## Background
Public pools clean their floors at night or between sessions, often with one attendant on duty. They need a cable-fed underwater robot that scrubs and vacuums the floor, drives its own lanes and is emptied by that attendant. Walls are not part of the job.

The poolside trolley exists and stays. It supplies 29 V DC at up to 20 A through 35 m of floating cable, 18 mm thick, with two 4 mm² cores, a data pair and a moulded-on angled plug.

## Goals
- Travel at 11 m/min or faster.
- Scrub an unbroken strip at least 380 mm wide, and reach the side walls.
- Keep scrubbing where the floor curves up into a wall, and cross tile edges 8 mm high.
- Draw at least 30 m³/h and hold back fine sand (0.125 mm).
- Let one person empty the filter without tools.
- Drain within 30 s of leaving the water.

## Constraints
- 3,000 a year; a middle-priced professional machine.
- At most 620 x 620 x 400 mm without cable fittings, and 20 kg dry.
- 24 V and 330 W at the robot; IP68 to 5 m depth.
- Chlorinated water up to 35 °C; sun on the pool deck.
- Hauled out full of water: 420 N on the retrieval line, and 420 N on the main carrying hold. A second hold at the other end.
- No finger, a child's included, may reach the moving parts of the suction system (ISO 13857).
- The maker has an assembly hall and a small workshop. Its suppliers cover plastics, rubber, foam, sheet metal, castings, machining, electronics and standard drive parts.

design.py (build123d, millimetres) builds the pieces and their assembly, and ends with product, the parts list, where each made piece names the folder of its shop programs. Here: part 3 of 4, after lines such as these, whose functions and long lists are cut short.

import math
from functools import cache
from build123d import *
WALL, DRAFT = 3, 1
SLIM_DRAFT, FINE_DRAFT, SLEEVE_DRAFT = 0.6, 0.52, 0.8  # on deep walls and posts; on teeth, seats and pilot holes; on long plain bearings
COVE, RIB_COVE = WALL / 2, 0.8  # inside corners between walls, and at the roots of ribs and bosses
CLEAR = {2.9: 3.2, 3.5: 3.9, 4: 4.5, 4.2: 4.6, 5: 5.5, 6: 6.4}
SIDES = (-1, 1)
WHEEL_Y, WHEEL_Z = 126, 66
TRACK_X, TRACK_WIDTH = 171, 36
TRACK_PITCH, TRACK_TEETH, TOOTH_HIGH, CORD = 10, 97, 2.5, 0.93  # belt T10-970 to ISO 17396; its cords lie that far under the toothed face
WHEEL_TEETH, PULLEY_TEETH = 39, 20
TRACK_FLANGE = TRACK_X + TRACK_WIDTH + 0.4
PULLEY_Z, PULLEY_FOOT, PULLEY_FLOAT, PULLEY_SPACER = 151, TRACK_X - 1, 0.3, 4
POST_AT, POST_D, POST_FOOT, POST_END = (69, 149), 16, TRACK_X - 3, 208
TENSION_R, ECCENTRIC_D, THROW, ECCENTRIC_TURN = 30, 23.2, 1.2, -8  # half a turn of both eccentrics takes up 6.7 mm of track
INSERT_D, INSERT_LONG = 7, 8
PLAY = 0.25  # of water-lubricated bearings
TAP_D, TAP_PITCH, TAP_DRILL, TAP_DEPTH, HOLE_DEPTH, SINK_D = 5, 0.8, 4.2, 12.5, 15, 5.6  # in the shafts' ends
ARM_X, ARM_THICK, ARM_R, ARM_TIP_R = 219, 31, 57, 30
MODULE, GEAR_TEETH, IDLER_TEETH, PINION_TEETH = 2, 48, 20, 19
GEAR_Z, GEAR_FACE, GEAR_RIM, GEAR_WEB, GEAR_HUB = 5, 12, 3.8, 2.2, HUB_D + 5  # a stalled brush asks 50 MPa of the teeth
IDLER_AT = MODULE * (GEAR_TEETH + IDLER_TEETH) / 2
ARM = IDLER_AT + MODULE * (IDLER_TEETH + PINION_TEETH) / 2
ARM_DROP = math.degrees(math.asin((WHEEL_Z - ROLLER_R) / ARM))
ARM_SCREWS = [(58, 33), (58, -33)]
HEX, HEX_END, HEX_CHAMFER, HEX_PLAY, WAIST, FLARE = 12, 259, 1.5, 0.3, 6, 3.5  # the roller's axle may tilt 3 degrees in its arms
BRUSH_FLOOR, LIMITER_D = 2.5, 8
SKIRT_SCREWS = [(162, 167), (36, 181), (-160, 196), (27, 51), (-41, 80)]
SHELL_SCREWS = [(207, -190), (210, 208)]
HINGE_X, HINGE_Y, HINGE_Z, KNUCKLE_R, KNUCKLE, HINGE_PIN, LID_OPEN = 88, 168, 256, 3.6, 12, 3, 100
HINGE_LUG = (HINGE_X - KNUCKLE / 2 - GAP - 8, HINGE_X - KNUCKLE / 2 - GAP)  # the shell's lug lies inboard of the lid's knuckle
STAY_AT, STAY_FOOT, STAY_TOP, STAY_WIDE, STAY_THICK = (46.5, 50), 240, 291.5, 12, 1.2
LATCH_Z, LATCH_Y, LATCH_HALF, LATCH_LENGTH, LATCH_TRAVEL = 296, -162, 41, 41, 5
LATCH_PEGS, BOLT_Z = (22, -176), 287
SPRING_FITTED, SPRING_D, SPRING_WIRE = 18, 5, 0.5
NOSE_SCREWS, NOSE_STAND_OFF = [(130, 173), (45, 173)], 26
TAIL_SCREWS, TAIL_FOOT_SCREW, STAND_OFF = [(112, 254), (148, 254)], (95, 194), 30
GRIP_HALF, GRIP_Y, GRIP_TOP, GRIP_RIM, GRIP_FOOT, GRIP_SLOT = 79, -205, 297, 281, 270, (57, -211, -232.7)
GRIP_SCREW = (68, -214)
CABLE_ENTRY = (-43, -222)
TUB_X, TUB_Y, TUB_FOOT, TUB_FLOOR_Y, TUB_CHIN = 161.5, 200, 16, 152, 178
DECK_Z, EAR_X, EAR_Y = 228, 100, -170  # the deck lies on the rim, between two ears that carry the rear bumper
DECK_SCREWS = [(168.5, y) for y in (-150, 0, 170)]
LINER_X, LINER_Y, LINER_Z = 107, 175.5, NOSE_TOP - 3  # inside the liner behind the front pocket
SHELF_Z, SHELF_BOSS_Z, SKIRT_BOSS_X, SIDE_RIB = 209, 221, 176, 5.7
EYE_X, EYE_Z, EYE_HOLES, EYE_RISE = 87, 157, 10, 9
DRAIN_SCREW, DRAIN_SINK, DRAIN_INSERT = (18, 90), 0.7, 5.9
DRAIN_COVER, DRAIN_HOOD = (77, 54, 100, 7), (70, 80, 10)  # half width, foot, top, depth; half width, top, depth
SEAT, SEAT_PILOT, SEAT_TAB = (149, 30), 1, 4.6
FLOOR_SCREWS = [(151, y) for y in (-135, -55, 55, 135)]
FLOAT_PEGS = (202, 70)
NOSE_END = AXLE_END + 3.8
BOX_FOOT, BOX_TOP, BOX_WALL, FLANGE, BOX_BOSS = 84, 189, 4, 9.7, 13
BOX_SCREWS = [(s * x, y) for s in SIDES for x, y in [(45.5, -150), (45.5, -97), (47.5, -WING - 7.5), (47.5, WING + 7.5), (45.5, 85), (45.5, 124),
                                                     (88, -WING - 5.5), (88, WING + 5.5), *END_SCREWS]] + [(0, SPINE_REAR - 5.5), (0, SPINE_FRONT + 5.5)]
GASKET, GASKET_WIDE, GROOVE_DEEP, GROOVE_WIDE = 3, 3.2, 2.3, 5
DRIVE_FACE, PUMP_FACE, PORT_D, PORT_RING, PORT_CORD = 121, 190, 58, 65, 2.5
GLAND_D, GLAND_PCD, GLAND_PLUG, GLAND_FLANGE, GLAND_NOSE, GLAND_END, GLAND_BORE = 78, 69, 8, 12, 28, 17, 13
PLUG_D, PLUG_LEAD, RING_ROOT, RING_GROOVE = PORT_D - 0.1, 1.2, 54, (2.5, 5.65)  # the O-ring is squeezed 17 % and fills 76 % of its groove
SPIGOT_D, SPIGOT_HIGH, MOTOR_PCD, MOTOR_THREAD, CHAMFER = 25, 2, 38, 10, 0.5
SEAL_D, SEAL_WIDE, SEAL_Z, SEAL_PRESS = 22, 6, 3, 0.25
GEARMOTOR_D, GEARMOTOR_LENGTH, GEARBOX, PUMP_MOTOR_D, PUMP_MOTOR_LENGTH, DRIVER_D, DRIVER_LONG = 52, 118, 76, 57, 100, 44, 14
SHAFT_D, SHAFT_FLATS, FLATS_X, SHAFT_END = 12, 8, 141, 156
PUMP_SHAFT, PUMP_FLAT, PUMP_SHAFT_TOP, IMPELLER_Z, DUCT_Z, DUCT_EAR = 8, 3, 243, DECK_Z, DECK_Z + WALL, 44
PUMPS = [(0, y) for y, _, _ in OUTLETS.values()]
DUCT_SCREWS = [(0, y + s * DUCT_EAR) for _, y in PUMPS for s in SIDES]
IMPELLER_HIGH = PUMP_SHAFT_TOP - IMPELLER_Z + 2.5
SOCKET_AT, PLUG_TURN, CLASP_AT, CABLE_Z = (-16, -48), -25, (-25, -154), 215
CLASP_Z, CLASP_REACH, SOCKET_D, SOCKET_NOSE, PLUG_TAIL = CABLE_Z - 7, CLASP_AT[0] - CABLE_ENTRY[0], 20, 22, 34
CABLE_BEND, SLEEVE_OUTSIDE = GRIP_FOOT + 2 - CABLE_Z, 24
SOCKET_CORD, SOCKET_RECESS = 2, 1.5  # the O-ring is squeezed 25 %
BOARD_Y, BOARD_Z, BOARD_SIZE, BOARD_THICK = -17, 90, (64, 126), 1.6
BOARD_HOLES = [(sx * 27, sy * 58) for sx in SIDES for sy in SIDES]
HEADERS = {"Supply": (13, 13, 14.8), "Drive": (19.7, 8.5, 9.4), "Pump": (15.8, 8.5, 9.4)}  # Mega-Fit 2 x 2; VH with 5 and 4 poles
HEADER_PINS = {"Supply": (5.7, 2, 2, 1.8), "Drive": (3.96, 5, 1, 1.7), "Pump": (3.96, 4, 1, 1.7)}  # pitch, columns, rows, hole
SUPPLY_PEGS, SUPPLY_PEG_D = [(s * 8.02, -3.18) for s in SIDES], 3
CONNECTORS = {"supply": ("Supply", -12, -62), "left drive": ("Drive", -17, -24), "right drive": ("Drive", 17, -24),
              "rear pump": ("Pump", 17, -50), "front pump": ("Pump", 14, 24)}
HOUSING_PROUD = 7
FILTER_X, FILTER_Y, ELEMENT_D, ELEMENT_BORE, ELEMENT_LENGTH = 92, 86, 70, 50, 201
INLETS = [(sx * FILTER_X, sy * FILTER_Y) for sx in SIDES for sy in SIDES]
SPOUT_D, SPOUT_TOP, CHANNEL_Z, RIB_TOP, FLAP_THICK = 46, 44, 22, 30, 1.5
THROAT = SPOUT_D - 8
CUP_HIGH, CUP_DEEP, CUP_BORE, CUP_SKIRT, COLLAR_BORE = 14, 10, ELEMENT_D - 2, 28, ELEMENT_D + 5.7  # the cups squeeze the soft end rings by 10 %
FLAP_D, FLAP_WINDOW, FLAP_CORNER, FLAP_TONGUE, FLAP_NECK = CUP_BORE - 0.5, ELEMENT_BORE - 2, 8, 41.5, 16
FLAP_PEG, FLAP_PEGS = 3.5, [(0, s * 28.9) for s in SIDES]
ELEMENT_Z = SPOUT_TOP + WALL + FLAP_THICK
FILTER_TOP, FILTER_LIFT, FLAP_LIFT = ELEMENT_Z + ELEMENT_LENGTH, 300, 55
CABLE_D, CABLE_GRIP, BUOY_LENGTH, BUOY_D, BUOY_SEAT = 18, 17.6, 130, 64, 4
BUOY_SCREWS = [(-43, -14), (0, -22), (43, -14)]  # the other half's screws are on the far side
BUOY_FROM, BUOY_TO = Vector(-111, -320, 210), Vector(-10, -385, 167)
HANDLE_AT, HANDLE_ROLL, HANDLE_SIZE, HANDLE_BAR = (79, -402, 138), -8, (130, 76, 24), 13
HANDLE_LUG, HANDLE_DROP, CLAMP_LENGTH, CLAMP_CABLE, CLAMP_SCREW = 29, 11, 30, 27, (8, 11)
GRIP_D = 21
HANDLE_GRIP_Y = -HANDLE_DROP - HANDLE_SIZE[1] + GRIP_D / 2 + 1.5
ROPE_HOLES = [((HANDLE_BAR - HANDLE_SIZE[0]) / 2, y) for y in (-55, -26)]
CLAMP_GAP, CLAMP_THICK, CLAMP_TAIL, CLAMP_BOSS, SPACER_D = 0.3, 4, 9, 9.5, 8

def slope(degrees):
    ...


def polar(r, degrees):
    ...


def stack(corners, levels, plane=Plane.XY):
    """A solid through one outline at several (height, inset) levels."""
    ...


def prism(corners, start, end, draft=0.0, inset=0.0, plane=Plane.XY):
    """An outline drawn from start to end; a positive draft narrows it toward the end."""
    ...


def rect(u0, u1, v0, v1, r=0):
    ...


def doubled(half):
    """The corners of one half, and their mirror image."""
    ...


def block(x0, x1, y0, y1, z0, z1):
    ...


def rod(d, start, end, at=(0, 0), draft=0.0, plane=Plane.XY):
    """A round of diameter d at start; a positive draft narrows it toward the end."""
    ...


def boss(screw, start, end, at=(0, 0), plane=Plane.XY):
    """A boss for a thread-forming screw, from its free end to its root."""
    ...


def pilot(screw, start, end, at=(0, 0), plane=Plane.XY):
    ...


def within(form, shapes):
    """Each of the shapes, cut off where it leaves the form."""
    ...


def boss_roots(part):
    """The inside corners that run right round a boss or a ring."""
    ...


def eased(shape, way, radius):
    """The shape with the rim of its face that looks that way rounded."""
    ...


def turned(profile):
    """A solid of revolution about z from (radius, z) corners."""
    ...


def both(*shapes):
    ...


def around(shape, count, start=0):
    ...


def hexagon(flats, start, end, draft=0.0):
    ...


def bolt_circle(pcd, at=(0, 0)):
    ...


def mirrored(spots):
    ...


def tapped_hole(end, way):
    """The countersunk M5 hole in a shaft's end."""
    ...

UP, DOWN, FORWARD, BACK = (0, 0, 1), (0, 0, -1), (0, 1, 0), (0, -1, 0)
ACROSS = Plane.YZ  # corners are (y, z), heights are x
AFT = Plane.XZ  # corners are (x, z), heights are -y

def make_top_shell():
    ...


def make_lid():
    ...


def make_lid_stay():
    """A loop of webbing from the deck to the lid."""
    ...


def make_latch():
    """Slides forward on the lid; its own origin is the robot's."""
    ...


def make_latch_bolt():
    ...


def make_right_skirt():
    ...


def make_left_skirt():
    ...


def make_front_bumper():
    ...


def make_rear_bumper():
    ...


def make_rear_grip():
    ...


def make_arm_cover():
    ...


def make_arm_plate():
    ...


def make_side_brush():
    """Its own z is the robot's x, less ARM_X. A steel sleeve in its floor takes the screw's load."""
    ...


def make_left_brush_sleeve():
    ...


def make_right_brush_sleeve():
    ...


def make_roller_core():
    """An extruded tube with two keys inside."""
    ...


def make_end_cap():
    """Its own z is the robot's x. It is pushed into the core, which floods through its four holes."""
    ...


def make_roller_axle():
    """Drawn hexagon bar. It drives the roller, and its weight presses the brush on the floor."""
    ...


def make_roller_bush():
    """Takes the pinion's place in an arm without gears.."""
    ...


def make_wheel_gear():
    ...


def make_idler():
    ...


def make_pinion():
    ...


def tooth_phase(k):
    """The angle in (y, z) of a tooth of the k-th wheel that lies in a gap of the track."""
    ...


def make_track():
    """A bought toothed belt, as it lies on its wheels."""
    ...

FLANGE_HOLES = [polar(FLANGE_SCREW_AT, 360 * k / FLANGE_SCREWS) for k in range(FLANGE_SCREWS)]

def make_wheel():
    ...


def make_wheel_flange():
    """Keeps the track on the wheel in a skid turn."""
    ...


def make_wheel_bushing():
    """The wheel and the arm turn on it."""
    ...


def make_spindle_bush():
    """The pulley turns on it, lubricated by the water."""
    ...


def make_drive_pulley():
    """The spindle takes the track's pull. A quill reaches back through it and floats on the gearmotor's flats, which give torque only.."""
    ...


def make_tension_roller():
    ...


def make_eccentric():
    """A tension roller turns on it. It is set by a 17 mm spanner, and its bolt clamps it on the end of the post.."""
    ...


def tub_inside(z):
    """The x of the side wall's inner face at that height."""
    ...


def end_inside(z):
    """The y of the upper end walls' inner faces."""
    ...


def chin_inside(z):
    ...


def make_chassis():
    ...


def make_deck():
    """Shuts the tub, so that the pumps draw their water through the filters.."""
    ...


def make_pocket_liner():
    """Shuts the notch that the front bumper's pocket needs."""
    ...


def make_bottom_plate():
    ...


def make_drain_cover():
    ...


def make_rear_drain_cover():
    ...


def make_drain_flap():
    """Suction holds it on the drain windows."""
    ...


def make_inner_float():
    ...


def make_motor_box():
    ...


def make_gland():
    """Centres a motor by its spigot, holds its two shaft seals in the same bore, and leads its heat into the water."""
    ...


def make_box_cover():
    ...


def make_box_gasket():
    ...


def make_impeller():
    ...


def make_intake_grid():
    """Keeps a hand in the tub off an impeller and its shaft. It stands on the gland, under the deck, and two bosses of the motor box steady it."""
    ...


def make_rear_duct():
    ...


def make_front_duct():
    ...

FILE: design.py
def make_control_board():
    with BuildPart() as board:
        with BuildSketch():
            Rectangle(*BOARD_SIZE)
            with Locations(*BOARD_HOLES):
                Circle(CLEAR[2.9] / 2, mode=Mode.SUBTRACT)
            for kind, x, y in CONNECTORS.values():
                pitch, columns, rows, hole = HEADER_PINS[kind]
                with Locations((x, y - BOARD_Y)):
                    with GridLocations(pitch, pitch, columns, rows):
                        Circle(hole / 2, mode=Mode.SUBTRACT)
                    if kind == "Supply":
                        with Locations(SUPPLY_PEGS):
                            Circle(SUPPLY_PEG_D / 2, mode=Mode.SUBTRACT)
        extrude(amount=BOARD_THICK)
    return board.part


# ---- Filter


def make_filter_foot():
    with BuildPart() as foot:
        add([rod(CUP_BORE + 5.6, 0, CUP_HIGH, draft=-SLIM_DRAFT), rod(SPOUT_D + 5, 0, -CUP_DEEP, draft=SLIM_DRAFT)])
        add([rod(CUP_BORE, WALL, CUP_HIGH, draft=-FINE_DRAFT), rod(ELEMENT_D + 0.6, CUP_HIGH, CUP_HIGH - 3, draft=25),
             rod(SPOUT_D + 0.25, 0, -CUP_DEEP, draft=-SLIM_DRAFT), rod(THROAT, 0, WALL)], mode=Mode.SUBTRACT)
        add([rod(FLAP_PEG - 0.05, WALL, WALL + FLAP_THICK - 0.1, at, DRAFT) for at in FLAP_PEGS])
    return foot.part


def make_inlet_flap():
    """A frame on two pegs under the element, and a tongue that the flow lifts."""
    with BuildPart() as flap:
        with BuildSketch():
            Circle(FLAP_D / 2)
            RectangleRounded(FLAP_WINDOW, FLAP_WINDOW, FLAP_CORNER, mode=Mode.SUBTRACT)
            Circle(FLAP_TONGUE / 2)
            with Locations((FLAP_WINDOW / 2 - 2, 0)):
                Rectangle(8, FLAP_NECK)
            with Locations(FLAP_PEGS):
                Circle(FLAP_PEG / 2, mode=Mode.SUBTRACT)
        extrude(amount=FLAP_THICK)
    return flap.part


def make_filter_top():
    """Joins two elements, and is their handle; its skirts plug the collars of the deck."""
    ends, outside = [(0, s * FILTER_Y) for s in SIDES], COLLAR_BORE - 0.3
    with BuildPart() as top:
        add([*(rod(outside, -CUP_DEEP, z, at, 0.8) for at in ends for z in (WALL, -CUP_SKIRT)),
             prism(rect(-13, 13, -FILTER_Y + 30, FILTER_Y - 30), -CUP_DEEP, WALL, 2)])
        add([*(rod(CUP_BORE, 0, -CUP_DEEP, at, -0.8) for at in ends), *(rod(ELEMENT_D + 0.3, 1 - CUP_DEEP, 3 - CUP_DEEP, at, 30) for at in ends),
             *(rod(ELEMENT_D + 0.3, 1 - CUP_DEEP, -CUP_SKIRT, at, -0.8) for at in ends),
             prism(rect(-10.5, 10.5, -FILTER_Y + 37.5, FILTER_Y - 37.5), -CUP_DEEP, 0, 2)], mode=Mode.SUBTRACT)
    return top.part


# ---- On the cable

def buoy_form(inset):
    """One half's outside, or the room inset within it."""
    with BuildPart() as form:
        with BuildSketch():
            Ellipse(BUOY_LENGTH / 2 + 3.5 - inset, BUOY_D / 2 - inset)
            Rectangle(200, 100, align=(Align.CENTER, Align.MIN), mode=Mode.INTERSECT)
        revolve(axis=Axis.X)
    return form.part.solid().rotate(Axis.X, -90) & prism(rect(-BUOY_LENGTH / 2, BUOY_LENGTH / 2, -50, 50), 0, 40, 2, 2.4 * inset)


def make_float_half():
    with BuildPart() as half:
        add(buoy_form(0))
        add(buoy_form(2.5), mode=Mode.SUBTRACT)
        add(within(buoy_form(1), [*(rod(9.4, 0, 40, at, -DRAFT) for at in BUOY_SCREWS), *(boss(2.9, 0, 40, (x, -y)) for x, y in BUOY_SCREWS)]))
        add([rod(CABLE_GRIP, -70, 70, plane=ACROSS), *(rod(6.2, BUOY_SEAT, 40, at, -DRAFT) for at in BUOY_SCREWS),
             *(rod(CLEAR[2.9], 0, 5, at, SLIM_DRAFT) for at in BUOY_SCREWS),
             *within(buoy_form(2), [pilot(2.9, 0, 40, (x, -y)) for x, y in BUOY_SCREWS])], mode=Mode.SUBTRACT)
    return half.part


def make_float_core():
    with BuildPart() as core:
        add(buoy_form(2.4) & block(-36, 36, -40, 40, 0, 40))
        add([rod(CABLE_D, -40, 40, plane=ACROSS), *(prism(rect(-6, 6, y - 26, y + 26, 5), 0, 40, -DRAFT) for y in (-42, 42))], mode=Mode.SUBTRACT)
    return core.part


def make_handle():
    """Its own x is the bolt's axis, and it hangs toward -y."""
    length, high, thick = HANDLE_SIZE
    frame = doubled([(length / 2, HANDLE_GRIP_Y), (length / 2, -HANDLE_DROP, 4)])
    window = doubled([(length / 2 - HANDLE_BAR, HANDLE_GRIP_Y - 5), (length / 2 - HANDLE_BAR, -HANDLE_DROP - HANDLE_BAR, 3)])
    channel = doubled([(length / 2 - HANDLE_BAR, HANDLE_GRIP_Y - 1), (length / 2, HANDLE_GRIP_Y - 1), (length / 2, -HANDLE_DROP, 4)])
    channel += [(HANDLE_BAR - length / 2, -HANDLE_DROP - HANDLE_BAR, 3), (length / 2 - HANDLE_BAR, -HANDLE_DROP - HANDLE_BAR, 3)]
    with BuildPart() as handle:
        for s in SIDES:
            add(prism(frame, 0, s * thick / 2, DRAFT) - prism(window, 0, s * thick / 2, -DRAFT))
            add(eased(prism(channel, s * thick / 2, s * 1.7, DRAFT, 3), (0, 0, -s), RIB_COVE), mode=Mode.SUBTRACT)
        grip = turned([(0, -length / 2), (GRIP_D / 2 + 1.6, -length / 2), (GRIP_D / 2 + 1.6, HANDLE_BAR - length / 2),
                       (GRIP_D / 2 - 1.5, HANDLE_BAR + 1 - length / 2), (GRIP_D / 2, 0, 700),
                       (GRIP_D / 2 - 1.5, length / 2 - HANDLE_BAR - 1), (GRIP_D / 2 + 1.6, length / 2 - HANDLE_BAR), (GRIP_D / 2 + 1.6, length / 2),
                       (0, length / 2)])
        add(Pos(0, HANDLE_GRIP_Y) * Rot(0, 90, 0) * grip)
        lug = [(-HANDLE_DROP - 2, -10), (7, -7, 6.5), (7, 7, 6.5), (-HANDLE_DROP - 2, 10)]
        cheek = stack(rect(HANDLE_LUG, HANDLE_LUG + 4, -20, 10), [(-11, 11 * slope(DRAFT)), (0, 0), (11, 11 * slope(DRAFT))])
        add(both(prism(lug, HANDLE_LUG - 1, HANDLE_LUG + 5, plane=ACROSS) & cheek))
        add(both(rod(CLEAR[6], HANDLE_LUG + 4, HANDLE_LUG, draft=SLIM_DRAFT, plane=ACROSS),
                 rod(14, length / 2, 1.5, (HANDLE_GRIP_Y, 0), FINE_DRAFT, ACROSS),
                 rod(GRIP_D - 3, length / 2, length / 2 - HANDLE_BAR + 3, (HANDLE_GRIP_Y, 0), SLIM_DRAFT, ACROSS),
                 *(rod(5.5, -3, 3, at) for at in ROPE_HOLES)), mode=Mode.SUBTRACT)
        fillet(boss_roots(handle), RIB_COVE)
    return handle.part


def make_clamp_half():
    """Two of them squeeze the cable; the handle's spacer turns between them."""
    x, y = CLAMP_SCREW
    half = CLAMP_LENGTH / 2
    with BuildPart() as clamp:
        add([rod(CABLE_D + 7, -half, half, (CLAMP_CABLE, 0), plane=ACROSS), rod(SPACER_D + 6, -half, half, plane=ACROSS),
             boss(3.5, CLAMP_BOSS, 0, (-x, y)), block(-half, half, -CLAMP_TAIL, CLAMP_CABLE + 15, 0, CLAMP_THICK)])
        add(prism(rect(-half, half, -CLAMP_TAIL, CLAMP_CABLE + 15, 1), CLAMP_GAP, 15, DRAFT), mode=Mode.INTERSECT)
        add([rod(CABLE_GRIP, -20, 20, (CLAMP_CABLE, 0), plane=ACROSS), rod(SPACER_D + 2 * PLAY, -20, 20, plane=ACROSS),
             rod(CLEAR[3.5], 0, 9, (x, y), SLIM_DRAFT), pilot(3.5, 0, CLAMP_BOSS, (-x, y))], mode=Mode.SUBTRACT)
    return clamp.part


# ---- Bought parts

def pan_screw(d, length, head, high, point=0.0):
    """A pan head with a cross recess; point is the length of a thread-forming tip."""
    with BuildPart() as screw:
        tip = [(0.1 * d, -length), (d / 2, point - length)] if point else [(0.4 * d, -length), (d / 2, 0.1 * d - length)]
        add(turned([(0, -length), *tip, (d / 2, 0), (head / 2, 0), (head / 2, high, high / 2), (0, high)]))
        add([prism(rect(-u, u, -v, v), high, high / 2) for u, v in ((0.26 * head, 0.06 * head), (0.06 * head, 0.26 * head))], mode=Mode.SUBTRACT)
    return screw.part

def socket_screw(d, length, head, high, key, crown):
    with BuildPart() as screw:
        add(turned([(0, -length), (0.4 * d, -length), (d / 2, 0.1 * d - length), (d / 2, 0), (head / 2, 0), (head / 2, high, crown), (0, high)]))
        add(hexagon(key, high, high / 2), mode=Mode.SUBTRACT)
    return screw.part


def lock_nut(d, flats, high, total):
    with BuildPart() as nut:
        add([hexagon(flats, 0, high), rod(0.94 * flats, high, total, draft=18)])
        add(rod(d, 0, total), mode=Mode.SUBTRACT)
    return nut.part


def ring(bore, outside, width):
    with BuildPart() as part:
        with BuildSketch():
            Circle(outside / 2)
            Circle(bore / 2, mode=Mode.SUBTRACT)
        extrude(amount=width)
    return part.part


def lip_seal(bore):
    """Its open side is at the top, toward the water."""
    r, big = bore / 2, (SEAL_D + SEAL_PRESS) / 2
    with BuildPart() as seal:
        add(turned([(r + 0.6, 0), (big, 0), (big, SEAL_WIDE), (big - 1.6, SEAL_WIDE), (big - 1.6, 1.8), (r + 2.2, 1.8), (r + 2, 5), (r + 0.6, 5),
                    (r - 0.15, 3.8), (r + 0.6, 2)]))
    return seal.part


def o_ring(bore, cord):
    with BuildPart() as seal:
        Torus((bore + cord) / 2, cord / 2)
    return seal.part


def make_handle_bolt():
    with BuildPart() as bolt:
        add([rod(6, 0, -75), hexagon(10, 0, 4)])
    return bolt.part


def flanged_insert(thread, d, length, flange, thick):
    """Pressed in from inside the tub, so that its screw draws the flange against the wall."""
    with BuildPart() as insert:
        add([rod(d, 0, length), rod(flange, 0, -thick)])
        add(rod(thread, -thick, length), mode=Mode.SUBTRACT)
    return insert.part


def make_hinge_pin():
    with BuildPart() as pin:
        add(rod(HINGE_PIN, 0, 20))
    return pin.part


def motor_case(d, length, joint, shaft):
    """A motor behind z = 0 with its driver in the end cap, a spigot and four tapped holes; joint is where its front part ends."""
    r, cap = d / 2, DRIVER_LONG - length
    with BuildPart() as case:
        add(turned([(0, -length), (DRIVER_D / 2, -length, 2), (DRIVER_D / 2, cap), (r - 0.6, cap), (r - 0.6, -joint), (r, -joint), (r, 0, 1),
                    (SPIGOT_D / 2, 0), (SPIGOT_D / 2, SPIGOT_HIGH), (0, SPIGOT_HIGH)]))
        add([rod(shaft + 0.1, -20.1, SPIGOT_HIGH), *(rod(4, 0, -MOTOR_THREAD, at) for at in bolt_circle(MOTOR_PCD))], mode=Mode.SUBTRACT)
    return case.part


def ramped_flat(y, start, end):
    """What is milled off a shaft for a flat; its ramp lets the seals' lips pass."""
    return prism([(y, start), (y, end), (y + 2.1, end), (y + 2.1, start - 2.1 / slope(30))], -9, 9, plane=ACROSS)


def motor_shaft(d, end):
    return turned([(0, -20), (d / 2, -20), (d / 2, end - 1.5), (d / 2 - 0.6, end), (0, end)])


def make_gearmotor():
    """Driver, outer-rotor motor and three planetary stages."""
    return motor_case(GEARMOTOR_D, GEARMOTOR_LENGTH, GEARBOX, SHAFT_D)


def make_gearmotor_output():
    end = SHAFT_END - DRIVE_FACE
    with BuildPart() as shaft:
        add(motor_shaft(SHAFT_D, end))
        add([*around(ramped_flat(SHAFT_FLATS / 2, FLATS_X - DRIVE_FACE, end), 2), tapped_hole(end, -1)], mode=Mode.SUBTRACT)
    return shaft.part


def make_pump_motor():
    return motor_case(PUMP_MOTOR_D, PUMP_MOTOR_LENGTH, 12, PUMP_SHAFT)


def make_pump_rotor():
    end = PUMP_SHAFT_TOP - PUMP_FACE
    with BuildPart() as shaft:
        add(motor_shaft(PUMP_SHAFT, end))
        add([ramped_flat(PUMP_FLAT, IMPELLER_Z - 0.5 - PUMP_FACE, end), rod(4, end, end - 9)], mode=Mode.SUBTRACT)
    return shaft.part


def housing_form(kind, play):
    """The part of a lead's plug that enters its header, with the rib that keys it."""
    wide, deep, high = HEADERS[kind]
    u, v = wide / 2 - 1 + play, deep / 2 - 1 + play
    return [block(-u, u, -v, v, 2.5, high + HOUSING_PROUD), block(-2 - play, 2 + play, 0, deep / 2 + 1, 4, high + HOUSING_PROUD)]


def make_header(kind):
    wide, deep, high = HEADERS[kind]
    with BuildPart() as header:
        Box(wide, deep, high, align=(Align.CENTER, Align.CENTER, Align.MIN))
        add(housing_form(kind, 0), mode=Mode.SUBTRACT)
    return header.part


def make_housing(kind):
    with BuildPart() as housing:
        add(housing_form(kind, 0.01))
    return housing.part


def make_cable_socket():
    with BuildPart() as socket:
        add([rod(SOCKET_D, 0, -12), rod(SOCKET_D + 9, 0, 3), rod(SOCKET_NOSE, 3, 10)])
        add(rod(SOCKET_NOSE - 5, 10, 3), mode=Mode.SUBTRACT)
    return socket.part


def make_socket_nut():
    with BuildPart() as nut:
        add(hexagon(SOCKET_D + 4, 0, 5))
        add(rod(SOCKET_D, 0, 5), mode=Mode.SUBTRACT)
    return nut.part


def make_cable_plug():
    """Moulded on the cable by its maker; the ring at its foot turns."""
    high = CABLE_Z - BOX_TOP
    with BuildPart() as plug:
        add([rod(SOCKET_NOSE + 7, 3, 13), rod(25.4, 13, high + 12.4), rod(24.4, 0, PLUG_TAIL, (0, high), plane=AFT)])
        add(rod(SOCKET_NOSE, 3, 10) - rod(SOCKET_NOSE - 5.2, 3, 10), mode=Mode.SUBTRACT)
    return plug.part


def make_cable_clasp():
    centre = (-CLASP_REACH, CABLE_Z - CLASP_Z)
    with BuildPart() as clasp:
        add([rod(CABLE_D + 4, -6, 6, centre, plane=AFT), block(-CLASP_REACH + 4, 6, -6, 6, 0, 2)])
        add([rod(CABLE_GRIP, -6, 6, centre, plane=AFT), rod(CLEAR[3.5], 0, 2)], mode=Mode.SUBTRACT)
    return clasp.part


def make_cable_sleeve():
    """Slit along its length; it lies round the cable's bend, and is pinched between the rear wall and the deck."""
    x, y = CABLE_ENTRY
    with BuildPart() as sleeve:
        with BuildSketch(AFT.offset(-y - CABLE_BEND)):
            with Locations((x, CABLE_Z)):
                Circle(SLEEVE_OUTSIDE / 2)
                Circle(CABLE_GRIP / 2, mode=Mode.SUBTRACT)
                Rectangle(SLEEVE_OUTSIDE, 0.2, align=(Align.MIN, Align.CENTER), mode=Mode.SUBTRACT)
        revolve(axis=Axis((x, y + CABLE_BEND, CABLE_Z + CABLE_BEND), (-1, 0, 0)), revolution_arc=55)
    return sleeve.part


def make_desiccant():
    with BuildPart() as bag:
        Box(50, 40, 12, align=(Align.CENTER, Align.CENTER, Align.MIN))
        fillet(bag.edges(), 4)
    return bag.part


def make_rope_eye():
    with BuildPart() as eye:
        add(prism([(15, 0, 3), (0, 19, 4.5), (-15, 0, 3), (0, -19, 4.5)], 0, 2))
        add([Solid.make_torus(7, 2, Plane((0, 0, EYE_RISE), (1, 0, 0), (0, 1, 0))), rod(8, 1, 3)])
        add([rod(CLEAR[4], 0, 2, (0, s * EYE_HOLES)) for s in SIDES], mode=Mode.SUBTRACT)
    return eye.part


def make_filter_element():
    """Pleated polyester round a coarse net, between two soft end rings."""
    pleats = [polar(ELEMENT_D / 2 - 0.6 if k % 2 else ELEMENT_BORE / 2 + 2, 5 * k) for k in range(72)]
    with BuildPart() as element:
        add([prism(pleats, 12, ELEMENT_LENGTH - 12), rod(ELEMENT_D, 0, 12), rod(ELEMENT_D, ELEMENT_LENGTH - 12, ELEMENT_LENGTH)])
        add(rod(ELEMENT_BORE, 0, ELEMENT_LENGTH), mode=Mode.SUBTRACT)
    return element.part


def make_grip_plug():
    with BuildPart() as plug:
        add(turned([(0, 1), (6.5, 1), (6.5, -7), (8.9, -7), (9.02, 0), (9.5, 0), (9.5, 2.6, 2.4), (0, 2.6)]))
    return plug.part


def make_latch_spring():
    return ring(SPRING_D - 2 * SPRING_WIRE, SPRING_D, SPRING_FITTED)


# ---- Places

def facing(at, way):
    """A place with its z along way."""
    return Location(Plane(at, z_dir=way))


def sideways(side, y=0, z=0, turn=0, x=0):
    """A place with its z pointing out of the left (-1) or right (1) side, and its x at the angle turn in (y, z)."""
    return Location(Plane((side * x, y, z), (0, *polar(1, turn)), (side, 0, 0)))


CORNERS = {"rear left": (-1, -1), "rear right": (1, -1), "front left": (-1, 1), "front right": (1, 1)}
DRIVEN = [CORNERS["rear left"], CORNERS["front right"]]  # each roller is driven from one side only
ARM_ANGLE = {-1: 180 + ARM_DROP, 1: -ARM_DROP}
WHEEL_TURN = {-1: tooth_phase(4), 1: tooth_phase(0)}
PULLEY_TURN = (tooth_phase(2) + 1) % (360 / PULLEY_TEETH) - 1


def meshed(turn, teeth, next_teeth, line):
    """The angle of a tooth of the next gear along the line."""
    return line + 180 + 180 / next_teeth - (turn - line) * teeth / next_teeth


IDLER_TURN = {end: meshed(WHEEL_TURN[end], GEAR_TEETH, IDLER_TEETH, ARM_ANGLE[end]) for end in SIDES}
ROLLER_TURN = {end: meshed(IDLER_TURN[end], IDLER_TEETH, PINION_TEETH, ARM_ANGLE[end]) for end in SIDES}


def along_arm(end, reach):
    y, z = polar(reach, ARM_ANGLE[end])
    return end * WHEEL_Y + y, WHEEL_Z + z


def on_wheel(side, end, x=0):
    return sideways(side, end * WHEEL_Y, WHEEL_Z, WHEEL_TURN[end], x)


def on_arm(side, end):
    return sideways(side, end * WHEEL_Y, WHEEL_Z, ARM_ANGLE[end], ARM_X)


def on_roller(side, end, x=0):
    return sideways(side, *along_arm(end, ARM), ROLLER_TURN[end], x)


def on_drive(side, x=0):
    return sideways(side, 0, PULLEY_Z, PULLEY_TURN + 90 * (1 - side), x)


def on_post(side, end, x=0):
    return sideways(side, end * POST_AT[0], POST_AT[1], 90 - end * (90 - ECCENTRIC_TURN), x)


def on_drain(end):
    """The drains' pieces are drawn at the front, and turned round for the rear."""
    return Rot(0, 0, 90 - 90 * end)


BUOY_WAY = (BUOY_TO - BUOY_FROM).normalized()
BUOY = Location(Plane((BUOY_FROM + BUOY_TO) / 2, BUOY_WAY, (BUOY_WAY.Y, -BUOY_WAY.X, 0))) * Rot(-25, 0, 0)
HANDLE = Pos(HANDLE_AT) * Rot(0, HANDLE_ROLL, 0) * Rot(97, 0, 0)
CLAMP = HANDLE * Pos(CLAMP_LENGTH / 2 + 0.3 - HANDLE_LUG, 0, 0)
MOTORS = [*(sideways(s, 0, PULLEY_Z, 0, DRIVE_FACE) for s in SIDES), *(Pos(*at, PUMP_FACE) for at in PUMPS)]
PLUG = Pos(*SOCKET_AT, BOX_TOP) * Rot(0, 0, PLUG_TURN)
SPRING_Z = (BOLT_Z + LATCH_Z - WALL) / 2


def spot(place, *local):
    return list((place * Pos(*local)).position)


def way(place, *local):
    return list((place * Pos(*local)).position - place.position)


def make_floating_cable():
    clasp_x, clasp_y = CLASP_AT[0] - CLASP_REACH, CLASP_AT[1]
    course = [
        (spot(PLUG, 0, -PLUG_TAIL, CABLE_Z - BOX_TOP), way(PLUG, 0, -1, 0)), ((clasp_x, clasp_y + 8, CABLE_Z), BACK),
        ((clasp_x, CABLE_ENTRY[1] + CABLE_BEND, CABLE_Z), BACK),
        ((*CABLE_ENTRY, GRIP_FOOT + 2), UP), ((*CABLE_ENTRY, GRIP_FOOT + 14), UP), ((-68, -238, 310), (-0.8, -0.6, -0.03)),
        ((-118, -279, 270), (-0.35, -0.5, -0.8)),
        *((spot(BUOY, s * (BUOY_LENGTH / 2 + 1), 0, 0), BUOY_WAY) for s in SIDES),
        *((spot(CLAMP, s * (CLAMP_LENGTH / 2 + 1), CLAMP_CABLE, 0), way(CLAMP, 1, 0, 0)) for s in SIDES),
        ((165, -412, 186), (1, -0.15, 0.12)), ((270, -424, 184), (1, -0.1, -0.12)),
    ]
    course = [(Vector(at), Vector(heading).normalized()) for at, heading in course]
    with BuildPart() as cable:
        with BuildLine() as path:
            for (a, u), (b, v) in zip(course, course[1:]):
                pull = 0.39 * (b - a).length
                Line(a, b) if (b - a).normalized().dot(u + v) > 1.9999 else Bezier(a, a + u * pull, b - v * pull, b)
        with BuildSketch(Plane(course[0][0], z_dir=course[0][1])):
            Circle(CABLE_D / 2)
        sweep(path=path.wire())
    return cable.part


if __name__ == "__main__":
    corners = CORNERS.values()
    arm_plate, arm_cover, roller_bush, wheel, bushing = make_arm_plate(), make_arm_cover(), make_roller_bush(), make_wheel(), make_wheel_bushing()
    wheel_gear, idler, pinion, track, pulley = make_wheel_gear(), make_idler(), make_pinion(), make_track(), make_drive_pulley()
    tension_roller, eccentric, spindle_bush, wheel_flange = make_tension_roller(), make_eccentric(), make_spindle_bush(), make_wheel_flange()
    core, cap, axle, side_brush = make_roller_core(), make_end_cap(), make_roller_axle(), make_side_brush()
    left_sleeve, right_sleeve, drain_flap = make_left_brush_sleeve(), make_right_brush_sleeve(), make_drain_flap()
    foot, flap, element, filter_top = make_filter_foot(), make_inlet_flap(), make_filter_element(), make_filter_top()
    inner_float, float_half, float_core, clamp_half, eye = make_inner_float(), make_float_half(), make_float_core(), make_clamp_half(), make_rope_eye()
    gearmotor, output, pump_motor, rotor, impeller = make_gearmotor(), make_gearmotor_output(), make_pump_motor(), make_pump_rotor(), make_impeller()
    gland, gland_seal, drive_seal, pump_seal = make_gland(), o_ring(RING_ROOT, PORT_CORD), lip_seal(SHAFT_D), lip_seal(PUMP_SHAFT)
    headers, housings = ({kind: make(kind) for kind in HEADERS} for make in (make_header, make_housing))
    long_screw, large_screw = (pan_screw(4.2, length, 8, 3.5, 3.4) for length in (45, 16))
    screw, duct_screw = (pan_screw(3.5, length, 6.6, 2.9, 2.8) for length in (13, 16))
    small_screw, float_screw = (pan_screw(2.9, length, 5.5, 2.4, 2.3) for length in (9.5, 13))
    short_m4, drain_screw, eye_screw, motor_screw = (pan_screw(4, length, 8, 3.1) for length in (8, 10, 14, 20))
    brush_screw, pulley_screw = (socket_screw(5, length, 9.5, 2.75, 3, 2.4) for length in (12, 16))
    axle_bolt, post_bolt = (socket_screw(5, length, 8.5, 5, 4, 0.5) for length in (90, 55))
    insert, drain_insert = flanged_insert(TAP_D, INSERT_D - 0.1, INSERT_LONG, 11, 1.2), flanged_insert(4, DRAIN_INSERT, 2.9, 8, 0.8)
    nut_m4, small_washer, post_washer, washer = lock_nut(4, 7, 3.2, 5), ring(4.3, 9, 0.8), ring(5.3, 10, 1), ring(5.3, 15, 1.2)
    limiter, pulley_spacer = (ring(5.3, LIMITER_D, length) for length in (BRUSH_FLOOR, PULLEY_SPACER))
    stay, hinge_pin, grip_plug, intake_grid = make_lid_stay(), make_hinge_pin(), make_grip_plug(), make_intake_grid()
    seal_places = [Pos(0, 0, SEAL_Z + k * SEAL_WIDE) for k in (0, 1)]
    on_board = {kind: [Pos(x, y, BOARD_Z + BOARD_THICK) for its, x, y in CONNECTORS.values() if its == kind] for kind in HEADERS}
    drain_bolts = [on_drain(end) * facing((x, 0, z), FORWARD) for end in SIDES for x, z in mirrored([DRAIN_SCREW])]
    eye_holes = mirrored([(EYE_X, EYE_Z + s * EYE_HOLES) for s in SIDES])
    halves = [Rot(), Rot(180, 0, 0)]
    stay_ends = [facing((*at, z), up) for z, up in ((STAY_FOOT + STAY_THICK, UP), (STAY_TOP - STAY_THICK, DOWN)) for at in mirrored([STAY_AT])]

    assembly = Compound(children=[
        Pos() * make_chassis(),  # Chassis-1
        Pos() * make_bottom_plate(),  # Bottom plate-1
        Pos() * make_deck(),  # Deck-1
        Pos() * make_pocket_liner(),  # Pocket liner-1
        Pos() * make_top_shell(),  # Top shell-1
        Pos() * make_left_skirt(),  # Left skirt-1
        Pos() * make_right_skirt(),  # Right skirt-1
        Pos() * make_front_bumper(),  # Front bumper-1
        Pos() * make_rear_bumper(),  # Rear bumper-1
        Pos() * make_rear_grip(),  # Rear grip-1
        on_drain(1) * make_drain_cover(),  # Drain cover-1
        on_drain(-1) * make_rear_drain_cover(),  # Rear drain cover-1
        *[on_drain(end) * Location(Plane((0, TUB_CHIN, DRAIN_SCREW[1]), (-1, 0, 0), FORWARD)) * drain_flap for end in SIDES],  # Drain flap
        *[Location(Plane((s * EYE_X, -TUB_Y, EYE_Z), (1, 0, 0), BACK)) * eye for s in SIDES],  # Rope eye
        *[Pos(s * FLOAT_PEGS[0], 0, SHELF_Z) * inner_float for s in SIDES],  # Inner float
        *[facing((x, y, TUB_FOOT - WALL), DOWN) * large_screw for x, y in mirrored(FLOOR_SCREWS)],  # Floor screw
        *[Pos(x, y, SHELF_BOSS_Z + WALL) * large_screw for x, y in mirrored(SHELL_SCREWS)],  # Shell screw
        *[sideways(s, y, z, 0, SKIRT_BOSS_X + WALL) * screw for s in SIDES for y, z in SKIRT_SCREWS],  # Skirt screw
        *[facing((x, end_inside(z) - 0.02 - (WALL + 0.07) * (abs(x) < LINER_X), z), BACK) * long_screw for x, z in mirrored(NOSE_SCREWS)],  # Front bumper screw
        *[Pos(*at, DECK_Z + WALL) * screw for at in mirrored(DECK_SCREWS)],  # Deck screw
        *[facing((x, 0.02 - end_inside(z), z), FORWARD) * long_screw for x, z in mirrored(TAIL_SCREWS)],  # Rear bumper screw
        *[facing((x, 0.02 - end_inside(z), z), FORWARD) * large_screw for x, z in mirrored([TAIL_FOOT_SCREW])],  # Bumper foot screw
        *[facing((x, y, GRIP_FOOT - 2.6), DOWN) * large_screw for x, y in mirrored([GRIP_SCREW])],  # Grip screw
        *[facing((x, -TUB_Y - 2, z), BACK) * eye_screw for x, z in eye_holes],  # Eye screw
        *[facing((x, 0.06 - end_inside(z), z), FORWARD) * small_washer for x, z in eye_holes],  # Eye washer
        *[facing((x, 0.86 - end_inside(z), z), FORWARD) * nut_m4 for x, z in eye_holes],  # Eye nut
        *[place * Pos(0, 0, TUB_CHIN + DRAIN_COVER[3] - DRAIN_SINK) * drain_screw for place in drain_bolts],  # Drain screw
        *[place * Pos(0, 0, chin_inside(DRAIN_SCREW[1]) - 0.05) * drain_insert for place in drain_bolts],  # Drain insert

        Pos() * make_lid(),  # Lid-1
        *[sideways(s, HINGE_Y, HINGE_Z, 0, HINGE_LUG[0]) * hinge_pin for s in SIDES],  # Hinge pin
        *[Pos(s * STAY_AT[0], 0, 0) * stay for s in SIDES],  # Lid stay
        *[place * small_washer for place in stay_ends],  # Stay washer
        *[place * Pos(0, 0, 0.8) * screw for place in stay_ends],  # Stay screw
        Pos() * make_latch(),  # Latch-1
        Pos() * make_latch_bolt(),  # Latch bolt-1
        facing((0, LATCH_Y - 2, SPRING_Z), BACK) * make_latch_spring(),  # Latch spring-1
        *[facing((x, y, BOLT_Z - WALL), DOWN) * small_screw for x, y in mirrored([LATCH_PEGS])],  # Latch screw

        Pos() * make_motor_box(),  # Motor box-1
        Pos() * make_box_cover(),  # Box cover-1
        Pos(0, 0, BOX_FOOT - GROOVE_DEEP) * make_box_gasket(),  # Box gasket-1
        Pos(0, BOARD_Y, BOARD_Z) * make_control_board(),  # Control board-1
        *[place * headers["Supply"] for place in on_board["Supply"]],  # Supply header
        *[place * housings["Supply"] for place in on_board["Supply"]],  # Supply plug
        *[place * headers["Drive"] for place in on_board["Drive"]],  # Drive header
        *[place * housings["Drive"] for place in on_board["Drive"]],  # Drive plug
        *[place * headers["Pump"] for place in on_board["Pump"]],  # Pump header
        *[place * housings["Pump"] for place in on_board["Pump"]],  # Pump plug
        Pos(-80, 0, BOX_FOOT) * make_desiccant(),  # Desiccant bag-1
        Pos(*SOCKET_AT, BOX_TOP - SOCKET_RECESS / 2) * o_ring(SOCKET_D, SOCKET_CORD),  # Socket seal-1
        Pos(*SOCKET_AT, BOX_TOP) * make_cable_socket(),  # Cable socket-1
        Pos(*SOCKET_AT, BOX_TOP - BOX_WALL - 5) * make_socket_nut(),  # Socket nut-1
        PLUG * make_cable_plug(),  # Cable plug-1
        Pos() * make_floating_cable(),  # Floating cable-1
        Pos() * make_cable_sleeve(),  # Cable sleeve-1
        Pos(*CLASP_AT, CLASP_Z) * make_cable_clasp(),  # Cable clasp-1
        Pos(*CLASP_AT, CLASP_Z + 2) * screw,  # Clasp screw-1
        *[facing((x, y, BOX_FOOT - BOX_WALL), DOWN) * screw for x, y in BOX_SCREWS],  # Box screw
        *[Pos(x, BOARD_Y + y, BOARD_Z + BOARD_THICK) * small_screw for x, y in BOARD_HOLES],  # Board screw
        *[Pos(x, y, BOX_FOOT + SEAT_TAB + 0.07) * large_screw for x, y in mirrored([(SEAT[0], s * SEAT[1]) for s in SIDES])],  # Seat screw
        *[place * gland for place in MOTORS],  # Gland
        *[place * Pos(0, 0, sum(RING_GROOVE) / 2) * gland_seal for place in MOTORS],  # Gland seal
        *[place * Pos(*at, GLAND_FLANGE) * screw for place in MOTORS for at in bolt_circle(GLAND_PCD)],  # Gland screw
        *[place * Pos(*at, GLAND_FLANGE) * motor_screw for place in MOTORS for at in bolt_circle(MOTOR_PCD)],  # Motor screw

        *[place * gearmotor for place in MOTORS[:2]],  # Gearmotor
        *[on_drive(s, DRIVE_FACE) * output for s in SIDES],  # Gearmotor output
        *[place * seat * drive_seal for place in MOTORS[:2] for seat in seal_places],  # Drive seal
        *[sideways(s, 0, PULLEY_Z) * spindle_bush for s in SIDES],  # Spindle bush
        *[on_drive(s) * pulley for s in SIDES],  # Drive pulley
        *[on_drive(s, SHAFT_END) * pulley_spacer for s in SIDES],  # Pulley spacer
        *[on_drive(s, SHAFT_END + PULLEY_SPACER) * washer for s in SIDES],  # Pulley washer
        *[on_drive(s, SHAFT_END + PULLEY_SPACER + 1.2) * pulley_screw for s in SIDES],  # Pulley screw
        *[sideways(s, x=TRACK_X) * track if s > 0 else sideways(1, x=-TRACK_X - TRACK_WIDTH) * track for s in SIDES],  # Track
        *[on_post(*at) * Pos(THROW, 0, 0) * tension_roller for at in corners],  # Tension roller
        *[on_post(*at) * eccentric for at in corners],  # Eccentric
        *[on_post(*at, POST_END + WALL) * post_washer for at in corners],  # Post washer
        *[on_post(*at, POST_END + WALL + 1) * post_bolt for at in corners],  # Post bolt
        *[on_post(*at, tub_inside(POST_AT[1]) - 0.03) * insert for at in corners],  # Post insert
        *[sideways(side, end * WHEEL_Y, WHEEL_Z) * bushing for side, end in corners],  # Wheel bushing
        *[on_wheel(*at) * wheel for at in corners],  # Wheel
        *[on_wheel(*at) * wheel_flange for at in corners],  # Wheel flange
        *[on_wheel(*at) * Pos(*hole, TRACK_FLANGE + WALL) * screw for at in corners for hole in FLANGE_HOLES],  # Flange screw
        *[on_wheel(*at, NOSE_END) * washer for at in corners],  # Axle washer
        *[on_wheel(*at, NOSE_END + 1.2) * axle_bolt for at in corners],  # Axle bolt
        *[on_wheel(*at, tub_inside(WHEEL_Z) - 0.03) * insert for at in corners],  # Axle insert

        *[on_arm(*at) * arm_plate for at in corners],  # Arm plate
        *[on_arm(*at) * arm_cover for at in corners],  # Arm cover
        *[on_arm(*at) * facing((*hole, 0), DOWN) * screw for at in corners for hole in ARM_SCREWS],  # Arm screw
        *[on_wheel(*at, ARM_X + GEAR_Z) * wheel_gear for at in DRIVEN],  # Wheel gear
        *[sideways(side, *along_arm(end, IDLER_AT), IDLER_TURN[end], ARM_X + GEAR_Z) * idler for side, end in DRIVEN],  # Idler
        *[on_roller(*at, ARM_X + GEAR_Z) * pinion for at in DRIVEN],  # Pinion
        *[on_roller(-side, end, ARM_X + GEAR_Z) * roller_bush for side, end in DRIVEN],  # Roller bush
        *[on_roller(1, end) * core for end in SIDES],  # Roller core
        *[on_roller(end, end, 0.05) * left_sleeve for end in SIDES],  # Left brush sleeve
        *[on_roller(-end, end, 0.05) * right_sleeve for end in SIDES],  # Right brush sleeve
        *[on_roller(*at) * cap for at in corners],  # End cap
        *[on_roller(1, end) * axle for end in SIDES],  # Roller axle
        *[on_roller(*at, ARM_X) * side_brush for at in corners],  # Side brush
        *[on_roller(*at, HEX_END) * limiter for at in corners],  # Brush spacer
        *[on_roller(*at, HEX_END + BRUSH_FLOOR) * washer for at in corners],  # Brush washer
        *[on_roller(*at, HEX_END + BRUSH_FLOOR + 1.2) * brush_screw for at in corners],  # Brush screw

        *[place * pump_motor for place in MOTORS[2:]],  # Pump motor
        *[place * rotor for place in MOTORS[2:]],  # Pump rotor
        *[place * seat * pump_seal for place in MOTORS[2:] for seat in seal_places],  # Pump seal
        *[Pos(*at, DECK_Z) * intake_grid for at in PUMPS],  # Intake grid
        *[Pos(*at, IMPELLER_Z) * impeller for at in PUMPS],  # Impeller
        *[Pos(*at, IMPELLER_Z + IMPELLER_HIGH) * short_m4 for at in PUMPS],  # Impeller screw
        Pos() * make_rear_duct(),  # Rear duct-1
        Pos() * make_front_duct(),  # Front duct-1
        *[Pos(*at, DUCT_Z + WALL) * duct_screw for at in DUCT_SCREWS],  # Duct screw

        *[Pos(*at, SPOUT_TOP) * foot for at in INLETS],  # Filter foot
        *[Pos(*at, SPOUT_TOP + WALL) * flap for at in INLETS],  # Inlet flap
        *[Pos(*at, ELEMENT_Z) * element for at in INLETS],  # Filter element
        *[Pos(s * FILTER_X, 0, FILTER_TOP) * filter_top for s in SIDES],  # Filter top

        *[BUOY * half * float_half for half in halves],  # Float half
        *[BUOY * half * float_core for half in halves],  # Float core
        *[BUOY * half * Pos(*at, BUOY_SEAT) * float_screw for half in halves for at in BUOY_SCREWS],  # Float screw
        HANDLE * make_handle(),  # Handle-1
        *[HANDLE * sideways(s, HANDLE_GRIP_Y, 0, 0, HANDLE_SIZE[0] / 2) * grip_plug for s in SIDES],  # Grip plug
        HANDLE * sideways(1, x=HANDLE_LUG + 4) * make_handle_bolt(),  # Handle bolt-1
        HANDLE * sideways(1, x=-HANDLE_LUG) * ring(6.2, SPACER_D, 2 * HANDLE_LUG),  # Handle spacer-1
        HANDLE * sideways(-1, x=HANDLE_LUG + 4) * lock_nut(6, 10, 5.2, 7),  # Handle nut-1
        *[CLAMP * Rot(0, turn, 0) * clamp_half for turn in (0, 180)],  # Clamp half
        *[CLAMP * Rot(0, turn, 0) * Pos(*CLAMP_SCREW, CLAMP_THICK) * screw for turn in (0, 180)],  # Clamp screw
    ])

    def copies(name, *numbers):
        return [f"{name}-{k}" for k in numbers]

    def all_of(name, count):
        return copies(name, *range(1, count + 1))

    def each(number, *names):
        return [f"{name}-{number}" for name in names]

    def put(names, come_from=None, travel=30):
        return {"put": names} if come_from is None else {"put": names, "from": list(come_from), "travel": travel}

    def outward(side):
        return (side, 0, 0)

    def thread(male, d, pitch, start, end):
        return {"male": male, "d": d, "pitch": pitch, "from": list(start), "to": list(end)}

    ORANGE, BLACK, WHITE, STAINLESS = "#ff9d14 plastic", "black plastic", "white plastic", "stainless steel 316"
    POM = "acetal (POM)"
    made = {
        ("ASA", ORANGE): ["Chassis", "Top shell", "Left skirt", "Right skirt", "Lid", "Drain cover", "Rear drain cover", "Arm plate", "Arm cover"],
        ("ASA", "dark grey plastic"): ["Bottom plate", "Deck", "Pocket liner"],
        ("PP", "#232323 plastic"): ["Front bumper", "Rear bumper", "Rear grip", "Rear duct", "Front duct"],
        ("PP", "#2a6fdb plastic"): ["Float half", "Filter foot", "Filter top"],
        ("PBT-GF30", BLACK): ["Motor box", "Box cover", "Wheel bushing", "Spindle bush", "Eccentric"],
        ("PA6-GF30", BLACK): ["Handle", "Clamp half"],
        ("PP-GF30", "#e8dcb8 plastic"): ["Impeller", "Intake grid"],
        (POM, BLACK): ["Latch", "Latch bolt", "Wheel", "Wheel flange"],
        ("PVC", BLACK): ["End cap"],
        (POM, WHITE): ["Drive pulley", "Tension roller", "Roller bush", "Wheel gear", "Idler", "Pinion"],
        ("TPE", "black rubber"): ["Left brush sleeve", "Right brush sleeve", "Side brush"],
        ("PVC", "grey plastic"): ["Roller core"],
        ("rubber EPDM", "black rubber"): ["Box gasket", "Drain flap", "Inlet flap"],
        ("foam", WHITE): ["Inner float", "Float core"],  # rigid, with closed cells that bear 5 m of water
        ("aluminium 6061-T6", "dark grey anodised aluminium"): ["Gland"],
        (STAINLESS, "stainless steel"): ["Roller axle"],
        ("stainless steel 304", "stainless steel"): ["Latch spring"],
        ("FR4", "green plastic"): ["Control board"],
    }
    standard = {
        "TAPPING 4.2x16": ["Floor screw", "Shell screw", "Bumper foot screw", "Grip screw", "Seat screw"],
        "TAPPING 4.2x45": ["Front bumper screw", "Rear bumper screw"],
        "TAPPING 3.5x13": ["Skirt screw", "Box screw", "Gland screw", "Clasp screw", "Arm screw", "Flange screw", "Deck screw", "Stay screw",
                           "Clamp screw"],
        "TAPPING 3.5x16": ["Duct screw"], "TAPPING 2.9x13": ["Float screw"],
        "TAPPING 2.9x9.5": ["Latch screw", "Board screw"],
        "ISO7045 M4x8": ["Impeller screw"], "ISO7045 M4x14": ["Eye screw"], "ISO7045 M4x10": ["Drain screw"],
        "ISO7089 M4": ["Eye washer", "Stay washer"], "ISO7089 M5": ["Post washer"],
        "ISO7380 M5x12": ["Brush screw"], "ISO7380 M5x16": ["Pulley screw"],
        "ISO4762 M5x90": ["Axle bolt"], "ISO4762 M5x55": ["Post bolt"], "ISO4017 M6x75": ["Handle bolt"],
        "ISO10511 M4": ["Eye nut"], "ISO7040 M6": ["Handle nut"],
        "self-sealing pan head screw M4 x 20, with an O-ring in its head": ["Motor screw"],
        "flanged knurled press-in insert M5 x 8 for plastics": ["Axle insert", "Post insert"],
        "flanged knurled press-in insert M4 x 3 for plastics": ["Drain insert"],
        "large washer 5.3 x 15 x 1.2, DIN 9021": ["Axle washer", "Pulley washer", "Brush washer"],
        "grooved pin 3 x 20, ISO 8745, grooved over half its length": ["Hinge pin"],
        "diamond pad eye 24 x 36": ["Rope eye"], "cushioned P-clip 18 mm": ["Cable clasp"], "spacer sleeve 6.2 x 8 x 58": ["Handle spacer"],
        "spacer sleeve 5.3 x 8 x 2.5": ["Brush spacer"], "spacer sleeve 5.3 x 8 x 4": ["Pulley spacer"],
    }
    GEARMOTOR = ("geared brushless motor 24 V 2.2 A 40 W, outer rotor, planetary 51:1, with built-in driver limited to 2.5 A, "
                 "tacho and 12 mm hard-chromed stainless shaft")
    PUMP_MOTOR = "brushless motor 24 V 4.6 A 90 W 2900 rpm, with built-in driver limited to 5.5 A, tacho and 8 mm hard-chromed stainless shaft"
    CONNECTOR = "panel socket M20 with nut, 4 poles, 30 V 30 A, IP68"
    SERIES = {"Supply": "Mega-Fit, 4 poles, 23 A", "Drive": "VH, 5 poles, 10 A", "Pump": "VH, 4 poles, 10 A"}
    pieces = {name: {"folder": name.lower().replace(" ", "_"), "material": material, "finish": finish} for (material, finish), names in made.items()
              for name in names}
    pieces |= {name: {"bought": size, "material": STAINLESS, "finish": "stainless steel"} for size, names in standard.items() for name in names}

    # The room between each pair of seals is filled with silicone grease
    pieces |= {f"{shaft} seal": {"bought": f"pressure-rated shaft lip seal {bore} x {SEAL_D} x {SEAL_WIDE}, 4 bar at 3000 rpm, stainless spring",
                                 "material": "rubber FKM", "finish": "black rubber"} for shaft, bore in (("Drive", SHAFT_D), ("Pump", PUMP_SHAFT))}
    pieces |= {f"{kind} {half}": {"bought": f"keyed connector {series}, {what}", "material": "PA6", "finish": WHITE, "grams": 3}
               for kind, series in SERIES.items()
               for half, what in (("header", "board socket with solder terminals"), ("plug", "latching plug with crimp terminals"))}
    motor_threads = [thread(False, 4, 0.7, (*at, 0), (*at, -MOTOR_THREAD)) for at in bolt_circle(MOTOR_PCD)]
    shaft_end, rotor_end = SHAFT_END - DRIVE_FACE, PUMP_SHAFT_TOP - PUMP_FACE
    pieces |= {
        "Gearmotor": {"bought": GEARMOTOR, "finish": "steel", "grams": 1080, "threads": motor_threads},
        "Gearmotor output": {"bought": GEARMOTOR, "material": STAINLESS, "finish": "chrome", "grams": 44,
                             "threads": [thread(False, TAP_D, TAP_PITCH, (0, 0, shaft_end), (0, 0, shaft_end - TAP_DEPTH))]},
        "Pump motor": {"bought": PUMP_MOTOR, "finish": "black paint", "grams": 860, "threads": motor_threads},
        "Pump rotor": {"bought": PUMP_MOTOR, "material": STAINLESS, "finish": "chrome", "grams": 28,
                       "threads": [thread(False, 4, 0.7, (0, 0, rotor_end), (0, 0, rotor_end - 9))]},
        "Track": {"bought": f"endless polyurethane timing belt {TRACK_WIDTH} T10-{TRACK_TEETH * TRACK_PITCH}, aramid cords, 3 mm yellow backing",
                  "material": "TPU", "finish": "#e6d21e plastic", "grams": 250},
        "Gland seal": {"bought": f"ORING {RING_ROOT}x{PORT_CORD}", "material": "rubber EPDM", "finish": "black rubber"},
        "Cable socket": {"bought": CONNECTOR, "material": "PA6-GF30", "finish": WHITE, "grams": 18,
                         "threads": [thread(True, SOCKET_D, 1.5, (0, 0, 0), (0, 0, -12)), thread(True, SOCKET_NOSE, 1, (0, 0, 3), (0, 0, 10))]},
        "Socket nut": {"bought": "lock nut M20 x 1.5 for panel sockets", "material": "PA6-GF30", "finish": WHITE, "grams": 2,
                       "threads": [thread(False, SOCKET_D, 1.5, (0, 0, 0), (0, 0, 5))]},
        "Cable plug": {"bought": "angled plug with coupling ring, overmoulded on its cable, 4 poles, 30 V 30 A, IP68", "material": "PA6-GF30",
                       "finish": WHITE, "grams": 45, "threads": [thread(False, SOCKET_NOSE, 1, (0, 0, 3), (0, 0, 10))]},
        "Floating cable": {"bought": "floating cable 18 mm, 2 x 4 + 2 x 0.5 mm2 in a foamed jacket", "material": "TPE", "finish": "#3f7fe8 plastic",
                           "grams": 215},
        "Socket seal": {"bought": f"ORING {SOCKET_D}x{SOCKET_CORD}", "material": "rubber EPDM", "finish": "black rubber"},
        "Cable sleeve": {"bought": "slit rubber cable sleeve 17.6 x 24, 55 long", "material": "rubber EPDM", "finish": "black rubber", "grams": 13},
        "Lid stay": {"bought": "polyester webbing 12 x 1.2, hot-cut with two holes", "material": "webbing", "finish": "black cloth", "grams": 3},
        "Desiccant bag": {"bought": "silica gel bag 20 g, self-adhesive", "finish": "#c8a070 paint", "grams": 20},
        "Filter element": {"bought": "pleated polyester filter element 100 micron, 70 x 50 x 201, with coarse net and soft end rings",
                           "material": "TPU", "finish": WHITE, "grams": 110},
        "Grip plug": {"bought": "ribbed domed tube plug 18 mm", "material": "LDPE", "finish": BLACK, "grams": 2},
    }
    pieces["Roller axle"]["threads"] = [thread(False, TAP_D, TAP_PITCH, (0, 0, s * HEX_END), (0, 0, s * (HEX_END - TAP_DEPTH))) for s in SIDES]
    pieces["Motor screw"]["threads"] = [thread(True, 4, 0.7, (0, 0, 0), (0, 0, -20))]
    pieces["Drain insert"]["threads"] = [thread(False, 4, 0.7, (0, 0, -0.8), (0, 0, 2.9))]
    for name in ("Axle insert", "Post insert"):
        pieces[name]["threads"] = [thread(False, TAP_D, TAP_PITCH, (0, 0, -1.2), (0, 0, INSERT_LONG))]

    AXIS = [-1, 0, 0]  # turning about it runs the robot forward
    sides, ends = {"left": (1, -1), "right": (2, 1)}, {"rear": (1, -1), "front": (2, 1)}
    numbered = {name: (k + 1, side, end) for k, (name, (side, end)) in enumerate(CORNERS.items())}
    driven_by = {"rear": "rear left", "front": "front right"}
    idle = {"rear": "rear right", "front": "front left"}

    bodies = {"frame": ["Chassis-1"], "lid": ["Lid-1", *all_of("Hinge pin", 2), *copies("Stay washer", 3, 4), *copies("Stay screw", 3, 4)],
              "latch": ["Latch-1", "Latch bolt-1", *all_of("Latch screw", 2)],
              "handle": ["Handle-1", "Handle bolt-1", "Handle spacer-1", "Handle nut-1", *all_of("Grip plug", 2)]}
    joints = [
        {"name": "lid", "type": "hinge", "on": "frame", "moves": "lid", "at": [0, HINGE_Y, HINGE_Z], "axis": AXIS, "range": [0, LID_OPEN],
         "after": {"latch": LATCH_TRAVEL}, "holds_by": "hand"},
        {"name": "latch", "type": "slide", "on": "lid", "moves": "latch", "at": [0, LATCH_PEGS[1], LATCH_Z], "axis": list(FORWARD),
         "range": [0, LATCH_TRAVEL]},
        {"name": "handle", "type": "hinge", "on": "frame", "moves": "handle", "at": list(HANDLE_AT), "axis": way(HANDLE, 1, 0, 0), "slack": True},
    ]
    joins = [["Desiccant bag-1", "Box cover-1", "glue"], *([pin, "Lid-1", "press"] for pin in all_of("Hinge pin", 2)),
             *([plug, "Handle-1", "press"] for plug in all_of("Grip plug", 2))]
    joins += [["Cable sleeve-1", "Floating cable-1", "press"]]
    # thread locker on every screw that goes into a shaft or an insert
    joins += [[*each(k, screw_name, shaft), "glue"]
              for screw_name, shaft, count in (("Pulley screw", "Gearmotor output", 2), ("Impeller screw", "Pump rotor", 2),
                                               ("Axle bolt", "Axle insert", 4), ("Post bolt", "Post insert", 4)) for k in range(1, count + 1)]
    joins += [[f"Brush screw-{k}", f"Roller axle-{(k + 1) // 2}", "glue"] for k in range(1, 5)]
    board_headers, lead_plugs = ([name for kind in HEADERS for name in all_of(f"{kind} {half}", len(on_board[kind]))] for half in ("header", "plug"))
    joins += [join for header, plug in zip(board_headers, lead_plugs) for join in ([header, "Control board-1", "solder"], [plug, header, "press"])]
    shaft_seals = [copies(f"{kind} seal", 2 * k - 1, 2 * k) for kind in ("Drive", "Pump") for k in (1, 2)]
    joins += [[seal, f"Gland-{k}", "press"] for k, pair in enumerate(shaft_seals, 1) for seal in pair]
    joins += [["Floating cable-1", jaw, "clamp"] for jaw in ("Cable clasp-1", *all_of("Float half", 2), *all_of("Clamp half", 2))]
    couples, loops, drives = [], [], []
    stops = [{"joint": "lid", "at": 0, "between": ["Lid-1", "Top shell-1"]},
             *({"joint": "latch", "at": at, "between": ["Latch-1", "Lid-1"]} for at in (0, LATCH_TRAVEL))]

    for name, (k, side) in sides.items():
        bodies[f"{name} pulley"] = each(k, "Drive pulley", "Pulley spacer", "Pulley washer", "Pulley screw", "Gearmotor output")
        joints.append({"name": f"{name} track", "type": "hinge", "on": "frame", "moves": f"{name} pulley", "at": [side * TUB_X, 0, PULLEY_Z],
                       "axis": AXIS})
        bodies[f"{name} filter"] = [f"Filter top-{k}",
                                    *(c for part in ("Filter element", "Inlet flap", "Filter foot") for c in copies(part, 2 * k - 1, 2 * k))]
        joints.append({"name": f"{name} filter", "type": "slide", "on": "frame", "moves": f"{name} filter", "at": [side * FILTER_X, 0, SPOUT_TOP],
                       "axis": list(UP),
                       "range": [0, FILTER_LIFT], "comes_out": True, "holds_by": "hand", "after": {"latch": LATCH_TRAVEL, "lid": LID_OPEN}})
        stops.append({"joint": f"{name} filter", "at": 0, "between": [f"Filter foot-{2 * k}", "Bottom plate-1"]})
        drives.append({"joint": f"{name} track", "by": each(k, "Gearmotor", "Gearmotor output"), "rated": 4.4, "peak": 5, "speed": 390})
        joins.append([f"Inner float-{k}", "Chassis-1", "press"])
